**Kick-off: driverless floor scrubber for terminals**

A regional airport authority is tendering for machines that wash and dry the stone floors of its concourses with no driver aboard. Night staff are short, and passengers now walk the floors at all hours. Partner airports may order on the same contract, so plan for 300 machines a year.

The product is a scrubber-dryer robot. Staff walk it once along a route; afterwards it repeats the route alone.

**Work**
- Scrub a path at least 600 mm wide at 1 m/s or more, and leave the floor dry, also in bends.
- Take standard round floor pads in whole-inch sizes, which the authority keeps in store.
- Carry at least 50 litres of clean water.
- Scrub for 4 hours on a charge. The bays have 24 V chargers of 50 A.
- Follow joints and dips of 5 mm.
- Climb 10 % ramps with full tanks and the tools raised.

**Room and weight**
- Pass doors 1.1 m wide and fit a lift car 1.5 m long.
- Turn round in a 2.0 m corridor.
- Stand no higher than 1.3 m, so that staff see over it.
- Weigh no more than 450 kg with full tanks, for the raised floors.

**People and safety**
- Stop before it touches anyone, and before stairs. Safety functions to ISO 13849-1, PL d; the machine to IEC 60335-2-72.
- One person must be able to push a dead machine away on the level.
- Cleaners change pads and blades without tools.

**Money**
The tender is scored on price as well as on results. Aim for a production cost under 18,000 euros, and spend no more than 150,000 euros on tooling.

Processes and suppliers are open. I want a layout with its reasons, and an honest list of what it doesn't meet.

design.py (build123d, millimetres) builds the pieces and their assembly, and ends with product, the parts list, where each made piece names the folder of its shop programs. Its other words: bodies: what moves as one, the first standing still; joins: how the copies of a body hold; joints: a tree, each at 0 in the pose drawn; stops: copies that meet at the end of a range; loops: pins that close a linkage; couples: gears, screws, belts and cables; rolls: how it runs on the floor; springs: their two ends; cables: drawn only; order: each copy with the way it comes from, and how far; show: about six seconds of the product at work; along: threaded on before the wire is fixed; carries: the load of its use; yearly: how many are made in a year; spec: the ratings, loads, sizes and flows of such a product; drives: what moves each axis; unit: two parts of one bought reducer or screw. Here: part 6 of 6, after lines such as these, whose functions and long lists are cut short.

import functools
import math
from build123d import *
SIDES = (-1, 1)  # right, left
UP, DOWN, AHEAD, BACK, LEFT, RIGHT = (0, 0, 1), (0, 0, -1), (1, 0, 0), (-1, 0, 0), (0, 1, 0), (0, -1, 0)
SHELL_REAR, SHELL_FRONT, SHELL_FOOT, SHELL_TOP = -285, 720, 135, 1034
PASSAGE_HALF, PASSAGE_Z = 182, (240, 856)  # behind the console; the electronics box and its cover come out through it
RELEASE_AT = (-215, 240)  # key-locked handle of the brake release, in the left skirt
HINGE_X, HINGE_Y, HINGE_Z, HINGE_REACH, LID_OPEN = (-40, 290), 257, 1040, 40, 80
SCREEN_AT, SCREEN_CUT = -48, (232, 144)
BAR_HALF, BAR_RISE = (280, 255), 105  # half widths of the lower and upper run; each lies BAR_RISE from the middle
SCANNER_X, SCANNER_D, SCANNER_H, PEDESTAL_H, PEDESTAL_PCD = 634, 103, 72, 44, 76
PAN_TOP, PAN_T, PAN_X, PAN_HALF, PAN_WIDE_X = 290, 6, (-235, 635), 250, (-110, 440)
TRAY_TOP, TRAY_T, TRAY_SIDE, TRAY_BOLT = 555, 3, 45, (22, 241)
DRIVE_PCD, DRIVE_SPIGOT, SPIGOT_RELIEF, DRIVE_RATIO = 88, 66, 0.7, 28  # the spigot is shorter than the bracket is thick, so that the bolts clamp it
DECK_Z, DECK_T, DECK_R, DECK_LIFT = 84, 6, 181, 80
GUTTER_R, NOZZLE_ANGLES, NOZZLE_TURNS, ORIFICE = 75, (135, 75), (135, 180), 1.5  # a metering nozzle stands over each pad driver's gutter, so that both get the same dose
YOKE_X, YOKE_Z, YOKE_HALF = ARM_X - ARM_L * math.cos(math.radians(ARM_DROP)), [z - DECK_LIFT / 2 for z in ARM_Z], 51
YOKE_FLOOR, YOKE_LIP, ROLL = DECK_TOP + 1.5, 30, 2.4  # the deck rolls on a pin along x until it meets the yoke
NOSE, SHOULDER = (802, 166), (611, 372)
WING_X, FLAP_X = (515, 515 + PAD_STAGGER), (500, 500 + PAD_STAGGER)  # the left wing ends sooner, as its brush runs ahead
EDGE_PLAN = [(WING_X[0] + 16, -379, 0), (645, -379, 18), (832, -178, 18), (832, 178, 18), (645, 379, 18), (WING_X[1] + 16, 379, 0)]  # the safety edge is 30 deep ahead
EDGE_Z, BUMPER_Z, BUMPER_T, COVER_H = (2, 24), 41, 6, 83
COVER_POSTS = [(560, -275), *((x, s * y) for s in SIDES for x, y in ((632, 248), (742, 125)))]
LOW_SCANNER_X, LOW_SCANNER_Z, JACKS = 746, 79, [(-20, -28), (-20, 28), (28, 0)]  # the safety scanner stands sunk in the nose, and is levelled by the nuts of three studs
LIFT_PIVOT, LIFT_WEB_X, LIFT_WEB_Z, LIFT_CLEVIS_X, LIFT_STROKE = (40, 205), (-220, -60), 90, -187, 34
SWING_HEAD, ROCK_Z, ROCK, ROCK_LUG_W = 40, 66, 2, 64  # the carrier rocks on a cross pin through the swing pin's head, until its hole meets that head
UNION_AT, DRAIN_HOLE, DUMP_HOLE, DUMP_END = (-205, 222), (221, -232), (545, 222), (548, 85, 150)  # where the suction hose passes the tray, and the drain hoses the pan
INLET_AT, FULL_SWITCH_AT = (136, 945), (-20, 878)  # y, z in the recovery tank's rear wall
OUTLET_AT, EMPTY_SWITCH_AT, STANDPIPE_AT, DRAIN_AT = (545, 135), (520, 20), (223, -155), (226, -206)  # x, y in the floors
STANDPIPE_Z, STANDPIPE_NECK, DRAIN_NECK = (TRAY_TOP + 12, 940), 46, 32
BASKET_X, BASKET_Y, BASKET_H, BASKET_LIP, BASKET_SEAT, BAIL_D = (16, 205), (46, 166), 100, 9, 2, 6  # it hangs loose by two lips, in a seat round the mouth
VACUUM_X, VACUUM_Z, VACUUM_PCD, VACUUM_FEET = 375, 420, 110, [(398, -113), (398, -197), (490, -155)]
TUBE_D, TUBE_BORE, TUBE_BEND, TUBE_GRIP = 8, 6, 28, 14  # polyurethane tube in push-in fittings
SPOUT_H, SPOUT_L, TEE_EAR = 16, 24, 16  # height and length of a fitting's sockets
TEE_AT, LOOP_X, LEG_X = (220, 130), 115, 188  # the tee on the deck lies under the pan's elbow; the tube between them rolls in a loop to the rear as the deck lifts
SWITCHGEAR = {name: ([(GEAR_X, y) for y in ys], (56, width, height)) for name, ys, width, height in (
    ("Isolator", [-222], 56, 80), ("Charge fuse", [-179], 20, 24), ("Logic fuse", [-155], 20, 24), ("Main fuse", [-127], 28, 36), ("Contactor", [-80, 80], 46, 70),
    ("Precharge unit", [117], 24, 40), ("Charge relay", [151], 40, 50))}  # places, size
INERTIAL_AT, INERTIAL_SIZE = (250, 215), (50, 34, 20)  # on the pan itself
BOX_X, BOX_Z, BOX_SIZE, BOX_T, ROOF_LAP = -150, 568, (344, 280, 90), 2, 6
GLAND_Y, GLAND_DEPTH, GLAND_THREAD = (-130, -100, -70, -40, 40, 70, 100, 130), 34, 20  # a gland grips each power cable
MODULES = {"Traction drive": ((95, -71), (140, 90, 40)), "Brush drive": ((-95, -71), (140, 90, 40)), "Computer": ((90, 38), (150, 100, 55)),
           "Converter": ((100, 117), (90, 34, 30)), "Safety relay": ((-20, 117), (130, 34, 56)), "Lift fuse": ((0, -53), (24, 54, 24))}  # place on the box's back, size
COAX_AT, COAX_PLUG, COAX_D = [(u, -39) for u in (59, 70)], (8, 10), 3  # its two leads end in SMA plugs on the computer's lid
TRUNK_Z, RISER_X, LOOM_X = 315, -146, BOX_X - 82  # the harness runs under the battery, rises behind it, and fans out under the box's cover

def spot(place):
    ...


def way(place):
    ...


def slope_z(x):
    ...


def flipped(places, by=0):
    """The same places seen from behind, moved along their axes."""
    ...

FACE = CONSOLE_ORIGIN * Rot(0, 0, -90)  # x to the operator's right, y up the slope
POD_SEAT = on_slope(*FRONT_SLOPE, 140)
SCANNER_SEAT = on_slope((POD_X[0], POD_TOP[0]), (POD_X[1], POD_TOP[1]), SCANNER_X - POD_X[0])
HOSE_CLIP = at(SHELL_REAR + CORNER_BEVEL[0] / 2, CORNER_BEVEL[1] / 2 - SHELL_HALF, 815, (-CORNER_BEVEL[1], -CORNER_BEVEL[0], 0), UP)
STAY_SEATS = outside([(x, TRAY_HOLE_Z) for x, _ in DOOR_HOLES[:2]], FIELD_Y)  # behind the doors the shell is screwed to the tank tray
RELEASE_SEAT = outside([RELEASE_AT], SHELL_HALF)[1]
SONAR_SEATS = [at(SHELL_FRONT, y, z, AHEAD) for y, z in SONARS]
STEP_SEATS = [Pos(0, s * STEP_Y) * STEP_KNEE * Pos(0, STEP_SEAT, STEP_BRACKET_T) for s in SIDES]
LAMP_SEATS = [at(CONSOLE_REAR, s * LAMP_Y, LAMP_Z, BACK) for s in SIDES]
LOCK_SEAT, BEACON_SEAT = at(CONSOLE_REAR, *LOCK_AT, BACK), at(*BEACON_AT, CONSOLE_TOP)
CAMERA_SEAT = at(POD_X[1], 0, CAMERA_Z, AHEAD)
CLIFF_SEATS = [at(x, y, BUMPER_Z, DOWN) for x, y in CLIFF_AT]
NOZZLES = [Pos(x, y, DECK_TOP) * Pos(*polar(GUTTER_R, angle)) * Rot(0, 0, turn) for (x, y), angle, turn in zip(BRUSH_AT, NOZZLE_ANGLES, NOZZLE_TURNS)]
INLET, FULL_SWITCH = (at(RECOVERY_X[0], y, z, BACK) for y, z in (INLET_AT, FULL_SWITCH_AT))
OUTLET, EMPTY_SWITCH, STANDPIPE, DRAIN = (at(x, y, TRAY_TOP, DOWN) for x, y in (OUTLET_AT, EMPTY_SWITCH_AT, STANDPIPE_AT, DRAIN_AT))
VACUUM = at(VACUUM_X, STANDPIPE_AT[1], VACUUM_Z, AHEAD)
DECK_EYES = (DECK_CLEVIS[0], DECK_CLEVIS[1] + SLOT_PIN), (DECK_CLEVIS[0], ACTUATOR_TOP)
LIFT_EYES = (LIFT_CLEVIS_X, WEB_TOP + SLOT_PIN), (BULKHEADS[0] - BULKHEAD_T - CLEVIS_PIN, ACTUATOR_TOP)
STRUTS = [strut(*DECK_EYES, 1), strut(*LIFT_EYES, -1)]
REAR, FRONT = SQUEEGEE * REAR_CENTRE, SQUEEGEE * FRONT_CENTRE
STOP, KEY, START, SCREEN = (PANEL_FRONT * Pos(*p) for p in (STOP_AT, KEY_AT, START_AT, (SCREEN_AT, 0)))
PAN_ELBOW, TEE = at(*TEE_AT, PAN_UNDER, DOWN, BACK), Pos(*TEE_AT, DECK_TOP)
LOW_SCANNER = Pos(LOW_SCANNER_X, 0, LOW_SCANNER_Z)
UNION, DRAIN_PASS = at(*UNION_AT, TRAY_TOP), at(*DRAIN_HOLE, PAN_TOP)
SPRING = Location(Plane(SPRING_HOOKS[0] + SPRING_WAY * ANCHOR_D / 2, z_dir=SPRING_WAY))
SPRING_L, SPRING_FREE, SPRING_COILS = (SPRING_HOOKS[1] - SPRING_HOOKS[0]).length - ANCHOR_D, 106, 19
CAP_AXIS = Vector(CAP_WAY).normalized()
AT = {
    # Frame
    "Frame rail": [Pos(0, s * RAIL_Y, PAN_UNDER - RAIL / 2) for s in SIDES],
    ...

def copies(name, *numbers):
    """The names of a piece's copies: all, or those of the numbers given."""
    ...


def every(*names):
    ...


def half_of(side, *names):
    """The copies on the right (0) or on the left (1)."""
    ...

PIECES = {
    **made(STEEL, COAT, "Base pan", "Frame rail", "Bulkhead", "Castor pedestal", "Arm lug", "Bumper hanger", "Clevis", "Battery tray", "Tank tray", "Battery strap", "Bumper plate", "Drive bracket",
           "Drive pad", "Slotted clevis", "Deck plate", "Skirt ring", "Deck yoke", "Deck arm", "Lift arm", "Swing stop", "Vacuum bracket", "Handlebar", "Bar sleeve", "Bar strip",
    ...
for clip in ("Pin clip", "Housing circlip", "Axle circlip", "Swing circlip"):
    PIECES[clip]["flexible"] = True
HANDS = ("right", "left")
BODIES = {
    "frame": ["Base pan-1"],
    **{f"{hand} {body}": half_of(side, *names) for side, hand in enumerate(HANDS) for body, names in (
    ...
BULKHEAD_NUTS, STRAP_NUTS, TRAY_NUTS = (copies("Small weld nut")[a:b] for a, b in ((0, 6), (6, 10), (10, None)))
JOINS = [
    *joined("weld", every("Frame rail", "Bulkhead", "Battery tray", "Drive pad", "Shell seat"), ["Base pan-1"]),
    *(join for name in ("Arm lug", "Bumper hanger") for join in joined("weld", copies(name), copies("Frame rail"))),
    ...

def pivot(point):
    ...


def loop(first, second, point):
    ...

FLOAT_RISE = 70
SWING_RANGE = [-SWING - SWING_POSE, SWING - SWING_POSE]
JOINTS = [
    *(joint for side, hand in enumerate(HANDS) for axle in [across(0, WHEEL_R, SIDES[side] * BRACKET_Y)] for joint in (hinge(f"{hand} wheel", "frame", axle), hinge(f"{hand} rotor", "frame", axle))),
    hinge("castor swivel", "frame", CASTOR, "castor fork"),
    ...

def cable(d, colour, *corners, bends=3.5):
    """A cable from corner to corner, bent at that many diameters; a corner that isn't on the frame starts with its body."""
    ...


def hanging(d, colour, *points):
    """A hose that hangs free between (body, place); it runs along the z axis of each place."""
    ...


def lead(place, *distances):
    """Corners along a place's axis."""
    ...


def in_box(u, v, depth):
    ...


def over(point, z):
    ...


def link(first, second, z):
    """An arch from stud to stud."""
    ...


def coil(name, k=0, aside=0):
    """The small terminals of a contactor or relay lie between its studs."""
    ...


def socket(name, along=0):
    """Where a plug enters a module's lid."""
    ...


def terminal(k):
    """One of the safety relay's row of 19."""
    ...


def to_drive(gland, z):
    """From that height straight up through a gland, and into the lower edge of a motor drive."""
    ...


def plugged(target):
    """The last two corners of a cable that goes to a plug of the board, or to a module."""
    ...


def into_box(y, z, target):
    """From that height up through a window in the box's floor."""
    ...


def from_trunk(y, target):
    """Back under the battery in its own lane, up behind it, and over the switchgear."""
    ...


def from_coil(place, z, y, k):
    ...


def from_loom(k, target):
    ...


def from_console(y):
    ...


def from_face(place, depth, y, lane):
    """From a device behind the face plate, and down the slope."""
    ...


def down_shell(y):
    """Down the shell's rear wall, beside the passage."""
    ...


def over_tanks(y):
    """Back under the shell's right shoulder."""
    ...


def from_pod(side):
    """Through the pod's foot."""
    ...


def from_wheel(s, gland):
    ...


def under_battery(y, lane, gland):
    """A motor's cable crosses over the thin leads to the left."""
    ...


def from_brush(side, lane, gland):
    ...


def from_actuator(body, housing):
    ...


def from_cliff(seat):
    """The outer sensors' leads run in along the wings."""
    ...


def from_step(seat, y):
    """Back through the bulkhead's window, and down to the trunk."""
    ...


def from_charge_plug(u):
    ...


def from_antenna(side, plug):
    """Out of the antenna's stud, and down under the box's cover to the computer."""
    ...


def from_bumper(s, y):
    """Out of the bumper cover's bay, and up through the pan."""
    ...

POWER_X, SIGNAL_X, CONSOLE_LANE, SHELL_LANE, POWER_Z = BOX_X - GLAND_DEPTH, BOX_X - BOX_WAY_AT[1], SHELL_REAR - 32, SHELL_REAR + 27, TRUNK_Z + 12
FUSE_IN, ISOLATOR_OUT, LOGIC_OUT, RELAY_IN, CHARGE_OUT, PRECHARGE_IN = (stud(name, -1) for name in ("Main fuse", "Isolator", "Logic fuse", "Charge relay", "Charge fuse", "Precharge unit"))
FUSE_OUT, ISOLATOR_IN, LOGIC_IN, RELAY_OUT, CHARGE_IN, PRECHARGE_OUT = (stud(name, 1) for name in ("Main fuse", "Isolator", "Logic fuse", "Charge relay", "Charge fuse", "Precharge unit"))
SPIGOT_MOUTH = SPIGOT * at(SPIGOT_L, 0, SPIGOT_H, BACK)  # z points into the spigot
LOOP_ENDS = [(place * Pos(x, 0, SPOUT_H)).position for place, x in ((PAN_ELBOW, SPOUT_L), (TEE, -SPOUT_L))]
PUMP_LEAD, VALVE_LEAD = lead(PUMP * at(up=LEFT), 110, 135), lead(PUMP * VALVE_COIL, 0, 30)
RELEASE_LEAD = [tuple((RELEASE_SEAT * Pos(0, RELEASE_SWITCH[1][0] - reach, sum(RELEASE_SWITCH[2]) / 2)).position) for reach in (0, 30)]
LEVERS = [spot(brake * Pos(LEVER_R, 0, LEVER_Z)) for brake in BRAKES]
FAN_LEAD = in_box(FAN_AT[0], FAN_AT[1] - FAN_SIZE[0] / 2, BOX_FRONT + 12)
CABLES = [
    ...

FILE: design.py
    cable(4, "yellow", *from_coil(coil("Contactor", 1), 477, 80, 5)),
    cable(4, "yellow", *from_coil(coil("Precharge unit"), 400, 117, 1)),
    cable(9, "red", *from_charge_plug(11), (-266, RELAY_IN[1], 437), over(RELAY_IN, 437), RELAY_IN),
    cable(9, "red", RELAY_OUT, over(RELAY_OUT, 380), (RISER_X, 172, 440), (RISER_X, 172, 507), (RISER_X, CHARGE_IN[1], 507), (RISER_X, CHARGE_IN[1], 400), over(CHARGE_IN, 355), CHARGE_IN),
    cable(9, "red", *link(CHARGE_OUT, FUSE_OUT, 378)),
    cable(9, "black", *from_charge_plug(-11), (-272, GLAND_Y[1], 437), (-272, GLAND_Y[1], 505), *to_drive(1, 505)),
    cable(4, "grey", *from_charge_plug(0), (-250, 125, 400), (-230, 165, 400), over(coil("Charge relay", 0, 12), 400), coil("Charge relay", 0, 12)),
    cable(4, "yellow", *from_coil(coil("Charge relay", 0, -12), 400, 128, 0)),
    cable(13, "black", *from_wheel(-1, 2)),
    cable(13, "black", *from_wheel(1, 3)),
    cable(10, "black", *from_brush(0, 120, 5)),
    cable(10, "black", *lead(VACUUM, 175, 212), (VACUUM_X + 212, STANDPIPE_AT[1], POWER_Z), (VACUUM_X + 212, -62, POWER_Z), *under_battery(-62, 134, 6)),
    cable(10, "black", *from_brush(1, 148, 7)),
    cable(6, "red", *link(ISOLATOR_OUT, LOGIC_IN, 408)),
    cable(4, "red", LOGIC_OUT, over(LOGIC_OUT, 385), *into_box(-134, 412, "supply")),
    cable(5, "grey", *from_actuator("deck actuator", STRUTS[0][0]), (235, 52, 440), (210, 52, 400), (210, 52, TRUNK_Z), *from_trunk(52, "deck actuator")),
    cable(5, "grey", *from_actuator("squeegee actuator", STRUTS[1][0]), *into_box(46.5, 440, "squeegee actuator")),
    cable(5, "grey", *PUMP_LEAD, (PUMP_LEAD[1][0] - 30, 66, TRUNK_Z), *from_trunk(58, "pump")),
    cable(5, "grey", *VALVE_LEAD, (405, 73, VALVE_LEAD[1][2]), (405, 73, TRUNK_Z), *from_trunk(64, "valve")),
    cable(4, "grey", *lead(EMPTY_SWITCH, 14, 115), (415, 80, TRAY_TOP - 115), (415, 80, TRUNK_Z), *from_trunk(70, "empty switch")),
    cable(4, "violet", (*INERTIAL_AT, PAN_TOP + INERTIAL_SIZE[2]), (*INERTIAL_AT, 355), (285, 111, 355), (285, 111, TRUNK_Z), *from_trunk(111, socket("Computer", -42))),
    cable(4, "grey", *lead(FULL_SWITCH, 14, 50), (-105, -194, FULL_SWITCH_AT[1]), (-105, -194, 580), (-247, -194, 580), (-247, -194, 525), *into_box(-127, 525, "full switch")),
    cable(4, "black", FAN_LEAD, over(FAN_LEAD, 690), (FAN_LEAD[0], -47, 620), (FAN_LEAD[0], -47, BOX_Z - 20), *into_box(-47, BOX_Z - 20, "fan")),
    # Bumper and step sensors
    cable(4, "black", (EDGE_PLAN[-1][0], SHOULDER[1] + 4, BUMPER_Z + 18), (WING_X[1] - 4.5, SHOULDER[1] + 4, BUMPER_Z + 18),
          *from_bumper(1, 91), *from_trunk(91, terminal(4))),
    *(cable(4, "black", *from_cliff(seat), *from_bumper(math.copysign(1, y), y), *from_trunk(y, terminal(k))) for seat, y, k in zip(CLIFF_SEATS, (-58, -63, 96, 101), (13, 14, 3, 2))),
    *(cable(4, colour, *lead(LOW_SCANNER * Pos(x, 0), 0, -16), (LOW_SCANNER_X + x, -75, LOW_SCANNER_Z - 16), (690, -135, BUMPER_Z + 58), *from_bumper(-1, y), *from_trunk(y, target))
      for colour, x, y, target in (("yellow", -3, -68, terminal(15)), ("blue", 3, -73, socket("Computer", -54)))),
    *(cable(4, "black", *from_step(seat, y), *from_trunk(y, terminal(k))) for seat, y, k in zip(STEP_SEATS, (-78, 106), (16, 6))),

    # Shell
    *(cable(4, "black", *lead(a, -40, -60), *lead(b, -60, -40)) for a, b in zip([SONAR_SEATS[k] for k in (0, 2, 3)], [SONAR_SEATS[k] for k in (2, 3, 1)])),
    cable(4, "black", *lead(SONAR_SEATS[1], -40, -60), (SHELL_FRONT - 60, -200, slope_z(SHELL_FRONT - 60) - 25), *over_tanks(-214)),
    cable(6, "blue", *lead(SCANNER_SEAT, PEDESTAL_H - 16, -30), *from_pod(-4)),
    cable(4, "blue", *lead(CAMERA_SEAT, 0, -50), *from_pod(4)),
    cable(4, "yellow", *RELEASE_LEAD, (SHELL_LANE, 215, 380), (SHELL_LANE, 215, PASSAGE_Z[1] + 18), *down_shell(-195)),
    *(cable(4, "grey", *from_loom(1, target)) for target in ("sonars", socket("Computer", -30), socket("Computer", -18), terminal(12))),
    # Console
    cable(5, "blue", *from_face(SCREEN * Pos(40 - SCREEN_AT, 0), -22, -40, 48)),
    *(cable(4, colour, *from_face(place * Pos(-10, 0), *way_down)) for colour, place, *way_down in (("yellow", STOP, -40, -102, 27), ("grey", KEY, -40, -95, 34), ("grey", START, -35, -88, 41))),
    cable(4, "grey", *lead(BEACON_SEAT, -16, -45), (-318, 140, 880), (CONSOLE_LANE, 55, 740), *from_console(55)),
    cable(4, "grey", *lead(LOCK_SEAT, -32, -48), (CONSOLE_LANE, -120, 400), *from_console(13)),
    *(cable(4, "grey", *lead(seat, -42, -58), (SHELL_REAR - 7, seat.position.Y, 300), (CONSOLE_LANE, seat.position.Y, 380), *from_console(y)) for seat, y in zip(LAMP_SEATS, (20, 62))),
    *(cable(4, "grey", *from_loom(0, target)) for target in (socket("Computer", 30), terminal(7), terminal(8), "key switch", "start button", "beacon", "left lamp", "right lamp")),
    # Inside the box
    *(cable(4, colour, *plugged(a)[::-1], *plugged(b)) for colour, a, b in (
        ("violet", "bus", socket("Computer", 42)), ("violet", "drives", socket("Traction drive", -42)), ("violet", socket("Traction drive", -30), socket("Brush drive", 42)),
        ("yellow", socket("Traction drive", -18), terminal(17)), ("yellow", socket("Brush drive", 30), terminal(9)),
        ("red", socket("Brush drive", 54), socket("Lift fuse", -6)), ("red", socket("Lift fuse", 6), "lift supply"))),
    *(cable(4, colour, *plugged(a)[::-1], in_box(*by, BOX_X - LOOM_X), *plugged(b)) for colour, a, by, b in (
        ("violet", "relay", (-80, 64), terminal(10)), ("black", socket("Traction drive", -54), (-100, -44), "supply"))),
    *(cable(5, "red", *plugged(a)[::-1], *plugged(b)) for a, b in (("converter", socket("Converter", -25)), (socket("Converter", 25), socket("Computer", 54)))),
    *(cable(COAX_D, "black", *from_antenna(side, plug)) for side, plug in zip(SIDES, COAX_AT)),
    # The brake release: its sheath bears on the left lever and its wire pulls the right one
    cable(6, "black", *lead(RELEASE_SEAT, -28, -50), (-150, 250, RELEASE_AT[1]), (-100, 170, 215), (LEVERS[1][0], 150, 215), (LEVERS[1][0], 150, LEVERS[1][2]), LEVERS[0]),
    hanging(44, "black", *(("frame", place) for place in flipped([UNION], -45) + flipped([UNION], -270)), *(("squeegee", SPIGOT_MOUTH * Pos(0, 0, z)) for z in (0, 25))),
    cable(TUBE_D, "grey", tuple(LOOP_ENDS[0]), (LOOP_X, *tuple(LOOP_ENDS[0])[1:]), ("deck", LOOP_X, *tuple(LOOP_ENDS[1])[1:]), ("deck", *LOOP_ENDS[1]), bends=4),
]


# ---- Order of assembly
def put(what, heading=UP, travel=80, **words):
    return [{"put": what, "from": list(heading), "travel": travel, **words}]


def put_along(what, *moves):
    return [{"put": what, "path": [list(move) for move in moves]}]


def fit(name, *numbers, travel=60, back=False, local=UP):
    """Copies that come in along an axis of their own places: a step for each direction."""
    ways = {}
    for copy in copies(name, *numbers):
        place = AT[name][int(copy.split("-")[-1]) - 1]
        heading = ((place * Pos(*local)).position - place.position) * (-1 if back else 1)
        ways.setdefault(tuple(round(c, 6) + 0 for c in heading), []).append(copy)
    return [step for heading, names in ways.items() for step in put(names, heading, travel)]


def threaded(*names):
    """Hoses and tubes, which bend into place."""
    return [{"put": every(*names), "in_place": "threaded"}]


def one_by_one(names, heading=UP, travel=80):
    return [step for name in names for step in put(every(name), heading, travel)]


def group(name, *steps):
    return [{"group": name, "steps": sum(steps, [])}]


def built(name, heading, travel, *steps):
    """Built aside, then put in as one."""
    return group(name, *steps) + put([f"@{name}"], heading, travel)


def numbers(name, side):
    return [int(copy.split("-")[-1]) for copy in half_of(side, name)]


def clipped(*clips):
    return fit("Pin clip", *clips, travel=20, local=(0, 1, 0))


def pinned(name, number, clip):
    return fit(name, number, travel=150) + clipped(clip)


def drive_unit(side):
    hand, out, inward = HANDS[side], (0, SIDES[side], 0), (0, -SIDES[side], 0)
    part = functools.partial(half_of, side)
    bearings = list(zip(part("Bearing outer ring"), part("Bearing inner ring")))
    return built(f"{hand} drive", DOWN, 320,
                 put(part("Drive bracket")),
                 built(f"{hand} bearings", out, 80,
                       put(part("Bearing housing")),
                       built(f"{hand} axle", out, 100, put(part("Axle")), put(list(bearings[1]), inward), put(part("Inner spacer"), inward), put(part("Outer spacer"), inward),
                             put(list(bearings[0]), inward), put(part("Axle circlip"), inward)),
                       put(part("Housing circlip"), out), put(part("Axle seal"), out)),
                 put(part("Input key"), UP, 8),
                 put(part("Wheel gearbox", "Gearbox output", "Wheel motor stator", "Wheel motor rotor", "Wheel brake", "Wheel encoder"), inward),
                 put(part("Housing bolt"), out), fit("Wheel key", *numbers("Wheel key", side), travel=20),
                 built(f"{hand} wheel", out, 80, put(part("Wheel hub")), put(part("Tyre"), out)),
                 put(part("End washer"), out), put(part("Wheel bolt"), out))


def brush(side):
    part = functools.partial(half_of, side)
    return [*put(part("Brush motor", "Brush shaft")), *put(part("Motor bolt"), DOWN), *fit("Brush key", side + 1, travel=20),
            *built(f"{HANDS[side]} hub", DOWN, 80, put(part("Brush hub")), put(part("Drive pin"), DOWN), put(part("Hub magnet"), DOWN)), *put(part("Hub washer"), DOWN), *put(part("Hub bolt"), DOWN)]


def panel_mount(place, front, *behind_it):
    return put(every(*front), way(place)) + one_by_one(behind_it, [-c for c in way(place)], 45)


REARWARD, FORWARD = (list(Plane(place).x_dir * sign) for place, sign in ((REAR, 1), (FRONT, -1)))
FRAME_STEPS = [
    put(["Base pan-1"]), one_by_one(("Frame rail", "Drive pad", "Castor pedestal", "Arm lug", "Bumper hanger", "Shell seat"), DOWN, 150), put(every("Bulkhead")), put(["Frame brace-1"], RIGHT), put(["Frame brace-2"], LEFT),
    built("battery tray", RIGHT, 600, put(["Battery tray-1"]), put(STRAP_NUTS, DOWN)), fit("Clevis"), fit("Weld nut", travel=20), put(BULKHEAD_NUTS, DOWN, 20), put(every("Step sensor bracket"), AHEAD),
    put(copies("Window edging", 1, 2), BACK, 20), put(copies("Window edging", 3, 4), AHEAD, 20), put(["Pan edging-1"], LEFT, 20), put(["Bulkhead edging-1"], RIGHT, 20),
    put(every("Castor plate", "Castor fork", "Castor wheel"), DOWN, 200), fit("Castor bolt"),
    put(["Battery strap-2"], UP, 300), fit("Strap bolt", 3, 4),
    put(every("Drain grommet", "Cable grommet", "Well edging")), put(every(*list(SWITCHGEAR)[1:]), BACK, 120), put_along(["Isolator-1"], (0, 0, 34), (-120, 0, 0)),
    put(["Pan elbow-1"], DOWN), put(["Pan elbow nut-1", "Inertial unit-1"]), fit("Step sensor"), fit("Step sensor nut", travel=45),
    fit("Buffer", 1, 2, 3), fit("Pan buffer screw"), put(["Vacuum bracket-1"], UP, 300), fit("Buffer screw", 1, 2, 3),
    put_along(["Vacuum motor-1"], (42, 0, 0), (0, 92, 0), (-30, 0, 0), (0, 0, 250)), fit("Vacuum screw", travel=20), put(["Exhaust hose-1"], DOWN, 100),
    built("pump", UP, 300, put(["Solution pump-1"]), put(["Solution valve-1"], RIGHT)), fit("Ear screw", travel=110), threaded("Valve tube"),
]
CHASSIS_STEPS = [
    built("lift arm", DOWN, 250,
          put(["Lift arm-1"]), put(["Slotted clevis-2", "Swing stop-1", "Arm anchor-1"]), fit("Arm bush", 9, 10), put(["Swing bearing-1"], UP, 130), fit("Swing washer"), fit("Swing bolt"),
          built("carrier", DOWN, 80, put(["Carrier-1"]), put(every("Rock lug"), DOWN), put(["Carrier anchor-1"]), put(["Swing pin-1"], DOWN, 100), pinned("Rock pin", 1, 11),
                *(built(f"{hand} support", DOWN, 60, put(half_of(side, "Support stem", "Support fork", "Support wheel")), put(half_of(side, "Support nut")[:1])) for side, hand in enumerate(HANDS)),
                fit("Support nut", 2, 4)),
          put(["Swing circlip-1"]), put(["Centring spring-1"])),
    pinned("Frame pin", 3, 3),
    put(["Squeegee actuator housing-1", "Squeegee actuator rod-1"], (-0.07, 0, 1), 450, turn={"at": spot(pivot(LIFT_EYES[0])), "axis": [0, 1, 0], "angle": -8}), pinned("Clevis pin", 2, 7), pinned("Clevis pin", 4, 9),
    drive_unit(0), drive_unit(1), fit("Bracket washer", travel=20), fit("Bracket bolt", travel=30),
    built("deck", DOWN, 460,
          put(["Deck plate-1"]), put(every("Roll lug")), one_by_one(("Skirt ring", "Deck skirt", "Skirt band"), DOWN), fit("Skirt screw", travel=15),
          built("yoke", UP, 60, put(["Deck yoke-1"]), put(["Slotted clevis-1", "Roll tube-1", *every("Yoke cheek")]), fit("Arm bush", 11, 12, travel=10)), pinned("Roll pin", 1, 10),
          *(built(f"{name} arm", UP, 120, put([f"Deck arm-{n}"]), fit("Arm bush", *range(4 * n - 3, 4 * n + 1), travel=15)) + pinned("Deck pin", n, n + 3) for n, name in ((1, "lower"), (2, "upper"))),
          put(["Actuator housing-1", "Actuator rod-1"]), pinned("Clevis pin", 3, 8), fit("Nozzle"), fit("Nozzle nut"), put(["Water tee-1"]), fit("Tee screw"), brush(0), brush(1),
          threaded("Right leg tube", "Left leg tube")),
    pinned("Frame pin", 1, 1), pinned("Frame pin", 2, 2), pinned("Clevis pin", 1, 6),
]
TANK_STEPS = [
    built("tray", UP, 100, put(["Tank tray-1"]), put(every("Tank dam", "Tank bearer")), put(["Box stand-1"]),
          fit("Small weld nut", *range(11, len(AT["Small weld nut"]) + 1), travel=20), put(["Union grommet-1"]), put(["Hose stub-2"])),
    fit("Tray bolt"),
    fit("Buffer", 4, 5, 6, 7), fit("Buffer screw", 4, 5, 6, 7, travel=20),
    built("electronics", BACK, 200,
          put(["Electronics box-1"]), put(["Box roof-1"]), fit("Clinch nut", travel=20), fit("Box edging", travel=20), fit("Cable gland"), fit("Gland nut", travel=15), fit("Loom socket"), fit("Loom nut", travel=20),
          fit("Antenna"), fit("Antenna nut", travel=20),
          put(every("Box standoff"), BACK, 100), fit("Box screw", 1, 2, 3, 4), fit("Board standoff", travel=100), fit("Board screw", 1, 2, 3, 4), put(["Controller board-1"], BACK, 100),
          fit("Board screw", 5, 6, 7, 8), put(every(*MODULES), BACK, 100), fit("Module screw", travel=100)),
    fit("Box foot screw", travel=100),
    built("recovery tank", UP, 500,
          put(["Recovery tank-1"]), put(["Tank grommet-1", "Fitting grommet-1"], BACK), put(["Hose stub-1", "Level switch-1"], BACK),
          put_along(["Drain connector-1"], (0, 0, 57), (-50, 70, 40), (0, 0, 450)), put_along(["Standpipe foot-1"], (0, 0, 57), (-50, 20, 40), (0, 0, 450)), put(every("Drain nut", "Standpipe nut"), DOWN),
          put_along(["Standpipe-1"], (0, 0, 32), (-50, 20, 0), (0, 0, 450)), put_along(["Float valve-1", "Float ball-1"], (0, 0, 20), (-50, 40, 0), (0, 0, 200))),
    built("basket", UP, 120, put(["Debris basket-1"]), put(["Basket bail-1"], LEFT, 130)), built("tank cover", UP, 60, put(["Tank cover-1"]), put(["Cover grip-1"]), put(["Tank gasket-1"], DOWN)),
    built("clean tank", UP, 500, put(["Clean tank-1"]), fit("Fitting grommet", 2, 3), put(["Level switch-2"], DOWN), put(["Filler cap-1"])),
    fit("Tank clamp", local=(0, 1, 0)), fit("Tank screw"),
    put_along(["Tank cock-1"], (0, 0, -25), (0, 200, 0)), put_along(every("Strainer", "Strainer bowl"), (0, 0, -12), (0, 200, 0)),
    put_along(["Hose clamp-1"], (0, 0, -30), (0, 200, 0)), put_along(["Hose clamp-2"], (0, 25, 0), (0, 0, 60), (0, 200, 0)), put(["Hose clamp-3"], LEFT, 150),
    threaded("Suction hose", "Vacuum hose", "Feed hose", "Dump hose"),
]
COVER_WASHERS = range(1, len(COVER_POSTS) + 1)
BODY_STEPS = [
    built("bumper", AHEAD, 350,
          put(["Bumper plate-1"]), fit("Cover standoff"), fit("Cliff sensor"), fit("Cliff nut"),
          built("scanner bracket", UP, 60, put(["Scanner bracket-1"]),
                group("low scanner", put(["Low scanner-1"]), fit("Low scanner screw"), fit("Jack nut", 1, 2, 3, back=True)), put_along(["@low scanner"], (0, 0, 12), (120, 0, 0)), fit("Jack nut", 4, 5, 6)),
          fit("Guard bolt"), built("bumper cover", UP, 170, put(["Bumper cover-1"]), put(["Safety edge-1"], AHEAD, 300)),
          fit("Trim washer", *COVER_WASHERS), fit("Cover screw"), one_by_one(("Debris flap", "Flap bar"), BACK), fit("Flap screw")),
    fit("Bumper bolt", travel=20),
    built("body", UP, 1000,
          put(["Shell-1"]), fit("Shell insert"), fit("Sonar"), fit("Sonar nut", travel=45), put(["Hose clip-1"], way(HOSE_CLIP)), fit("Clip screw"), put(every("Hatch seal", "Filler seal")),
          panel_mount(RELEASE_SEAT, ("Release body", "Release handle"), "Release nut", "Release switch"),
          built("pod", way(POD_SEAT), 80,
                put(["Sensor pod-1"]), fit("Pod insert"), put(["Scanner pedestal-1"], way(SCANNER_SEAT)), fit("Pedestal screw"), put(["Scanner-1"], way(SCANNER_SEAT)), fit("Scanner set screw"),
                put(["Depth camera-1"], AHEAD), fit("Fitting screw", 3, 4)),
          fit("Shell washer", *range(7, len(AT["Shell washer"]) + 1), travel=20), fit("Inner screw", 7, 8, 9, 10),
          built("lid", UP, 80, put(["Lid-1"]), fit("Lid insert"), *(put(half_of(side, "Hinge fixed leaf", "Hinge moving leaf"), DOWN) for side in (0, 1)), put(["Lid pull-1"], DOWN), fit("Lid screw")),
          fit("Hinge screw")),
    fit("Fender spacer"), fit("Fender"), fit("Fender screw"),
    *(put_along([spacer], (0, 0, 60), (math.copysign(50, -seat.position.X), 0, 0), Plane(seat).z_dir * 60) for spacer, seat in zip(copies("Stay spacer"), STAY_SEATS)), fit("Stay screw"),
    put(["Battery-1"], RIGHT, 600), put_along(["Battery strap-1"], (0, 0, 1), (0, -150, 0)), fit("Strap bolt", 1, 2, travel=20), fit("Loom plug", travel=20),
    built("box cover", BACK, 200, put(["Box cover-1"]), put(["Box fan-1"], BACK), fit("Fan screw")), fit("Box screw", 5, 6, 7, 8),
    built("console", BACK, 80,
          put(["Console-1"]), fit("Console insert", travel=20), put(["Charging socket-1"], BACK), fit("Fitting screw", 1, 2),
          put(every("Lamp body", "Lamp lens"), BACK), fit("Lamp nut", travel=45), put(["Reset button-1"], BACK), put_along(["Reset nut-1"], (30, 0, 0), (0, 80, 0), (80, 0, 0)),
          panel_mount(BEACON_SEAT, ("Beacon base", "Beacon lens")), put_along(["Beacon nut-1"], (0, 0, -14), (0, -60, 0), (-35, 0, -70), (-135, 0, 63)),
          *(put_along([strip], Plane(place).y_dir * -BAR_RISE, Plane(FACE).z_dir * 60) for strip, place in zip(copies("Bar strip"), AT["Bar strip"])),
          built("handlebar", way(FACE), 80, put(["Handlebar-1"]), fit("Bar sleeve")), fit("Bar screw"), put(["Charge plug-1"], AHEAD)),
    fit("Shell washer", *range(1, 7), travel=100), fit("Inner screw", *range(1, 7), travel=100),
    put(["Rear band-1"], BACK), fit("Band washer", 5, 6, 7, 8), fit("Band screw"),
    built("face", way(FACE), 80, put(["Face plate-1"]), put(["Screen-1"], way(FACE)), panel_mount(STOP, ("Stop body", "Stop head"), "Stop nut", "Stop contacts"),
          panel_mount(KEY, ("Key switch body", "Key switch lock"), "Key switch nut", "Key switch contacts"), panel_mount(START, ["Start button"], "Start nut")),
    fit("Face screw"),
    put_along(["Drain clamp-1"], (0, 0, -90), (0, -150, 0)), threaded("Drain hose"), put_along(["Drain cap-1"], CAP_AXIS * 17, (0, -90, 0)),
    *(put([f"{hand.title()} rub rail-1"], out) + put([f"Upper panel-{n}"], out) + built(f"{hand} door", out, 80, put([f"{hand.title()} door-1"]), put([f"Side fascia-{n}"], out))
      for n, hand, out in ((1, "right", RIGHT), (2, "left", LEFT))),
    fit("Trim washer", *range(COVER_WASHERS.stop, len(AT["Trim washer"]) + 1)), fit("Band washer", 1, 2, 3, 4), *map(fit, ("Rail screw", "Panel screw", "Door screw", "Lower door screw")),
]
TOOL_STEPS = [
    built("beam", REARWARD, 200,
          put(["Beam top-1"]), put(every("Rear wall", "Front wall"), DOWN), put(every("Spigot", "Beam post", "Roller stud")), put(["Rear blade-1"], REARWARD), put(["Front blade-1"], FORWARD),
          built("long band", REARWARD, 60, put(["Long band-1"]), put(["Band latch-1"], REARWARD)),
          built("short band", DOWN, 60, put(["Short band-1"]), put(["Latch keeper-1"], REARWARD)),
          put(["Front band-1"], FORWARD), fit("Blade peg", travel=15), fit("Blade screw", travel=15), one_by_one(("Tip roller", "Roller washer", "Roller spacer", "Roller screw"))),
    fit("Star knob", travel=25),
    *(put(half_of(side, "Pad driver", "Clutch plate", "Floor pad"), DOWN, 60) for side in (0, 1)),
]

BRUSH_TURNS = 1440
product = {
    "name": "Autonomous floor scrubber",
    "yearly": 300,
    "pieces": PIECES,
    "bodies": BODIES,
    "joins": JOINS,
    "joints": JOINTS,
    "stops": [*({"joint": "squeegee swing", "at": end, "between": ["Carrier-1", "Swing stop-1"]} for end in SWING_RANGE),
              *({"joint": "float", "at": end, "between": ["Float ball-1", "Float valve-1"]} for end in (0, FLOAT_RISE)),
              {"joint": "lid", "at": LID_OPEN, "between": ["Hinge moving leaf-1", "Hinge fixed leaf-1"]}, {"joint": "lid", "at": 0, "between": ["Lid-1", "Hatch seal-1"]},
              *({"joint": "deck roll", "at": s * ROLL, "between": ["Deck plate-1", "Deck yoke-1"]} for s in SIDES),
              *({"joint": "squeegee rock", "at": s * ROCK, "between": ["Carrier-1", "Swing pin-1"]} for s in SIDES)],
    "springs": [{"copy": "Centring spring-1", "from": ["lift arm", spot(SPRING)], "to": ["squeegee", spot(SPRING * Pos(0, 0, SPRING_L))]}],
    "loops": [loop("upper arm", "yoke", (YOKE_X, YOKE_Z[1])), loop("deck rod", "yoke", DECK_EYES[0]), loop("squeegee rod", "lift arm", LIFT_EYES[0])],
    "couples": [{"follows": f"{hand} rotor", "drive": f"{hand} wheel", "ratio": DRIVE_RATIO, "between": half_of(side, "Wheel motor rotor", "Gearbox output"), "unit": True} for side, hand in enumerate(HANDS)],
    "drives": [
        *({"joint": f"{hand} wheel", "by": half_of(side, "Wheel motor stator", "Wheel motor rotor"), "rated": 32, "peak": 80, "speed": 642, "brake": True} for side, hand in enumerate(HANDS)),
        *({"joint": f"{hand} brush", "by": half_of(side, "Brush motor", "Brush shaft"), "rated": 16, "peak": 40, "speed": 1380, "brake": False} for side, hand in enumerate(HANDS)),
        # The actuators have no brakes: their screws lock themselves
        *({"joint": f"{name} lift", "by": BODIES[f"{name} actuator"] + BODIES[f"{name} rod"], "rated": 1500, "peak": 1500, "speed": 12, "brake": True} for name in ("deck", "squeegee")),
    ],
    "rolls": {"along": [1, 0, 0], "wheels": [["right wheel", "Tyre-1"], ["left wheel", "Tyre-2"], ["castor wheel", "Castor wheel-1"],
                                             ["right support wheel", "Support wheel-1"], ["left support wheel", "Support wheel-2"]]},
    "cables": CABLES,
    "order": sum(FRAME_STEPS + CHASSIS_STEPS + TANK_STEPS + BODY_STEPS + TOOL_STEPS, []),
    "carries": [{"on": ["Clean tank-1"], "newtons": 700}, {"on": ["Recovery tank-1"], "newtons": 500}],
    "show": [
        {"move": {"deck lift": DECK_LIFT, "squeegee lift": LIFT_STROKE, "lid": LID_OPEN}, "seconds": 1.2},
        {"move": {"lid": 0, "roll": 150}, "light": True, "seconds": 1},
        {"move": {"deck lift": 0, "squeegee lift": 0, "right brush": BRUSH_TURNS / 4, "left brush": -BRUSH_TURNS / 4}, "seconds": 1},
        {"move": {"roll": 650, "right brush": BRUSH_TURNS, "left brush": -BRUSH_TURNS, "squeegee swing": 25}, "seconds": 1.5, "steady": True},
        {"move": {"roll": 1150, "right brush": 2 * BRUSH_TURNS, "left brush": -2 * BRUSH_TURNS, "squeegee swing": 0}, "seconds": 1.5, "steady": True},
    ],
    "spec": {"grams": 280000, "size": [1260, 910, 1150], "volts": 24, "run_hours": 4,
             "flows": [{"of": "water", "bar": 1, "in": [*OUTLET_AT, TRAY_TOP + 4], "out": spot(PAN_ELBOW * Pos(SPOUT_L - 4, 0, SPOUT_H)), "bore": 5},
                       *({"of": "water", "bar": 1, "in": spot(TEE * Pos(4 - SPOUT_L, 0, SPOUT_H)), "out": spot(nozzle * Pos(0, 0, -12)), "bore": ORIFICE} for nozzle in NOZZLES),
                       {"of": "water", "in": [*UNION_AT, TRAY_TOP - 55], "out": [BASKET_X[0] - 15, *INLET_AT], "bore": 34},
                       {"of": "air", "in": [*STANDPIPE_AT, STANDPIPE_Z[1] - 10], "out": [VACUUM_X + 10, STANDPIPE_AT[1], VACUUM_Z], "bore": 32}]},
}
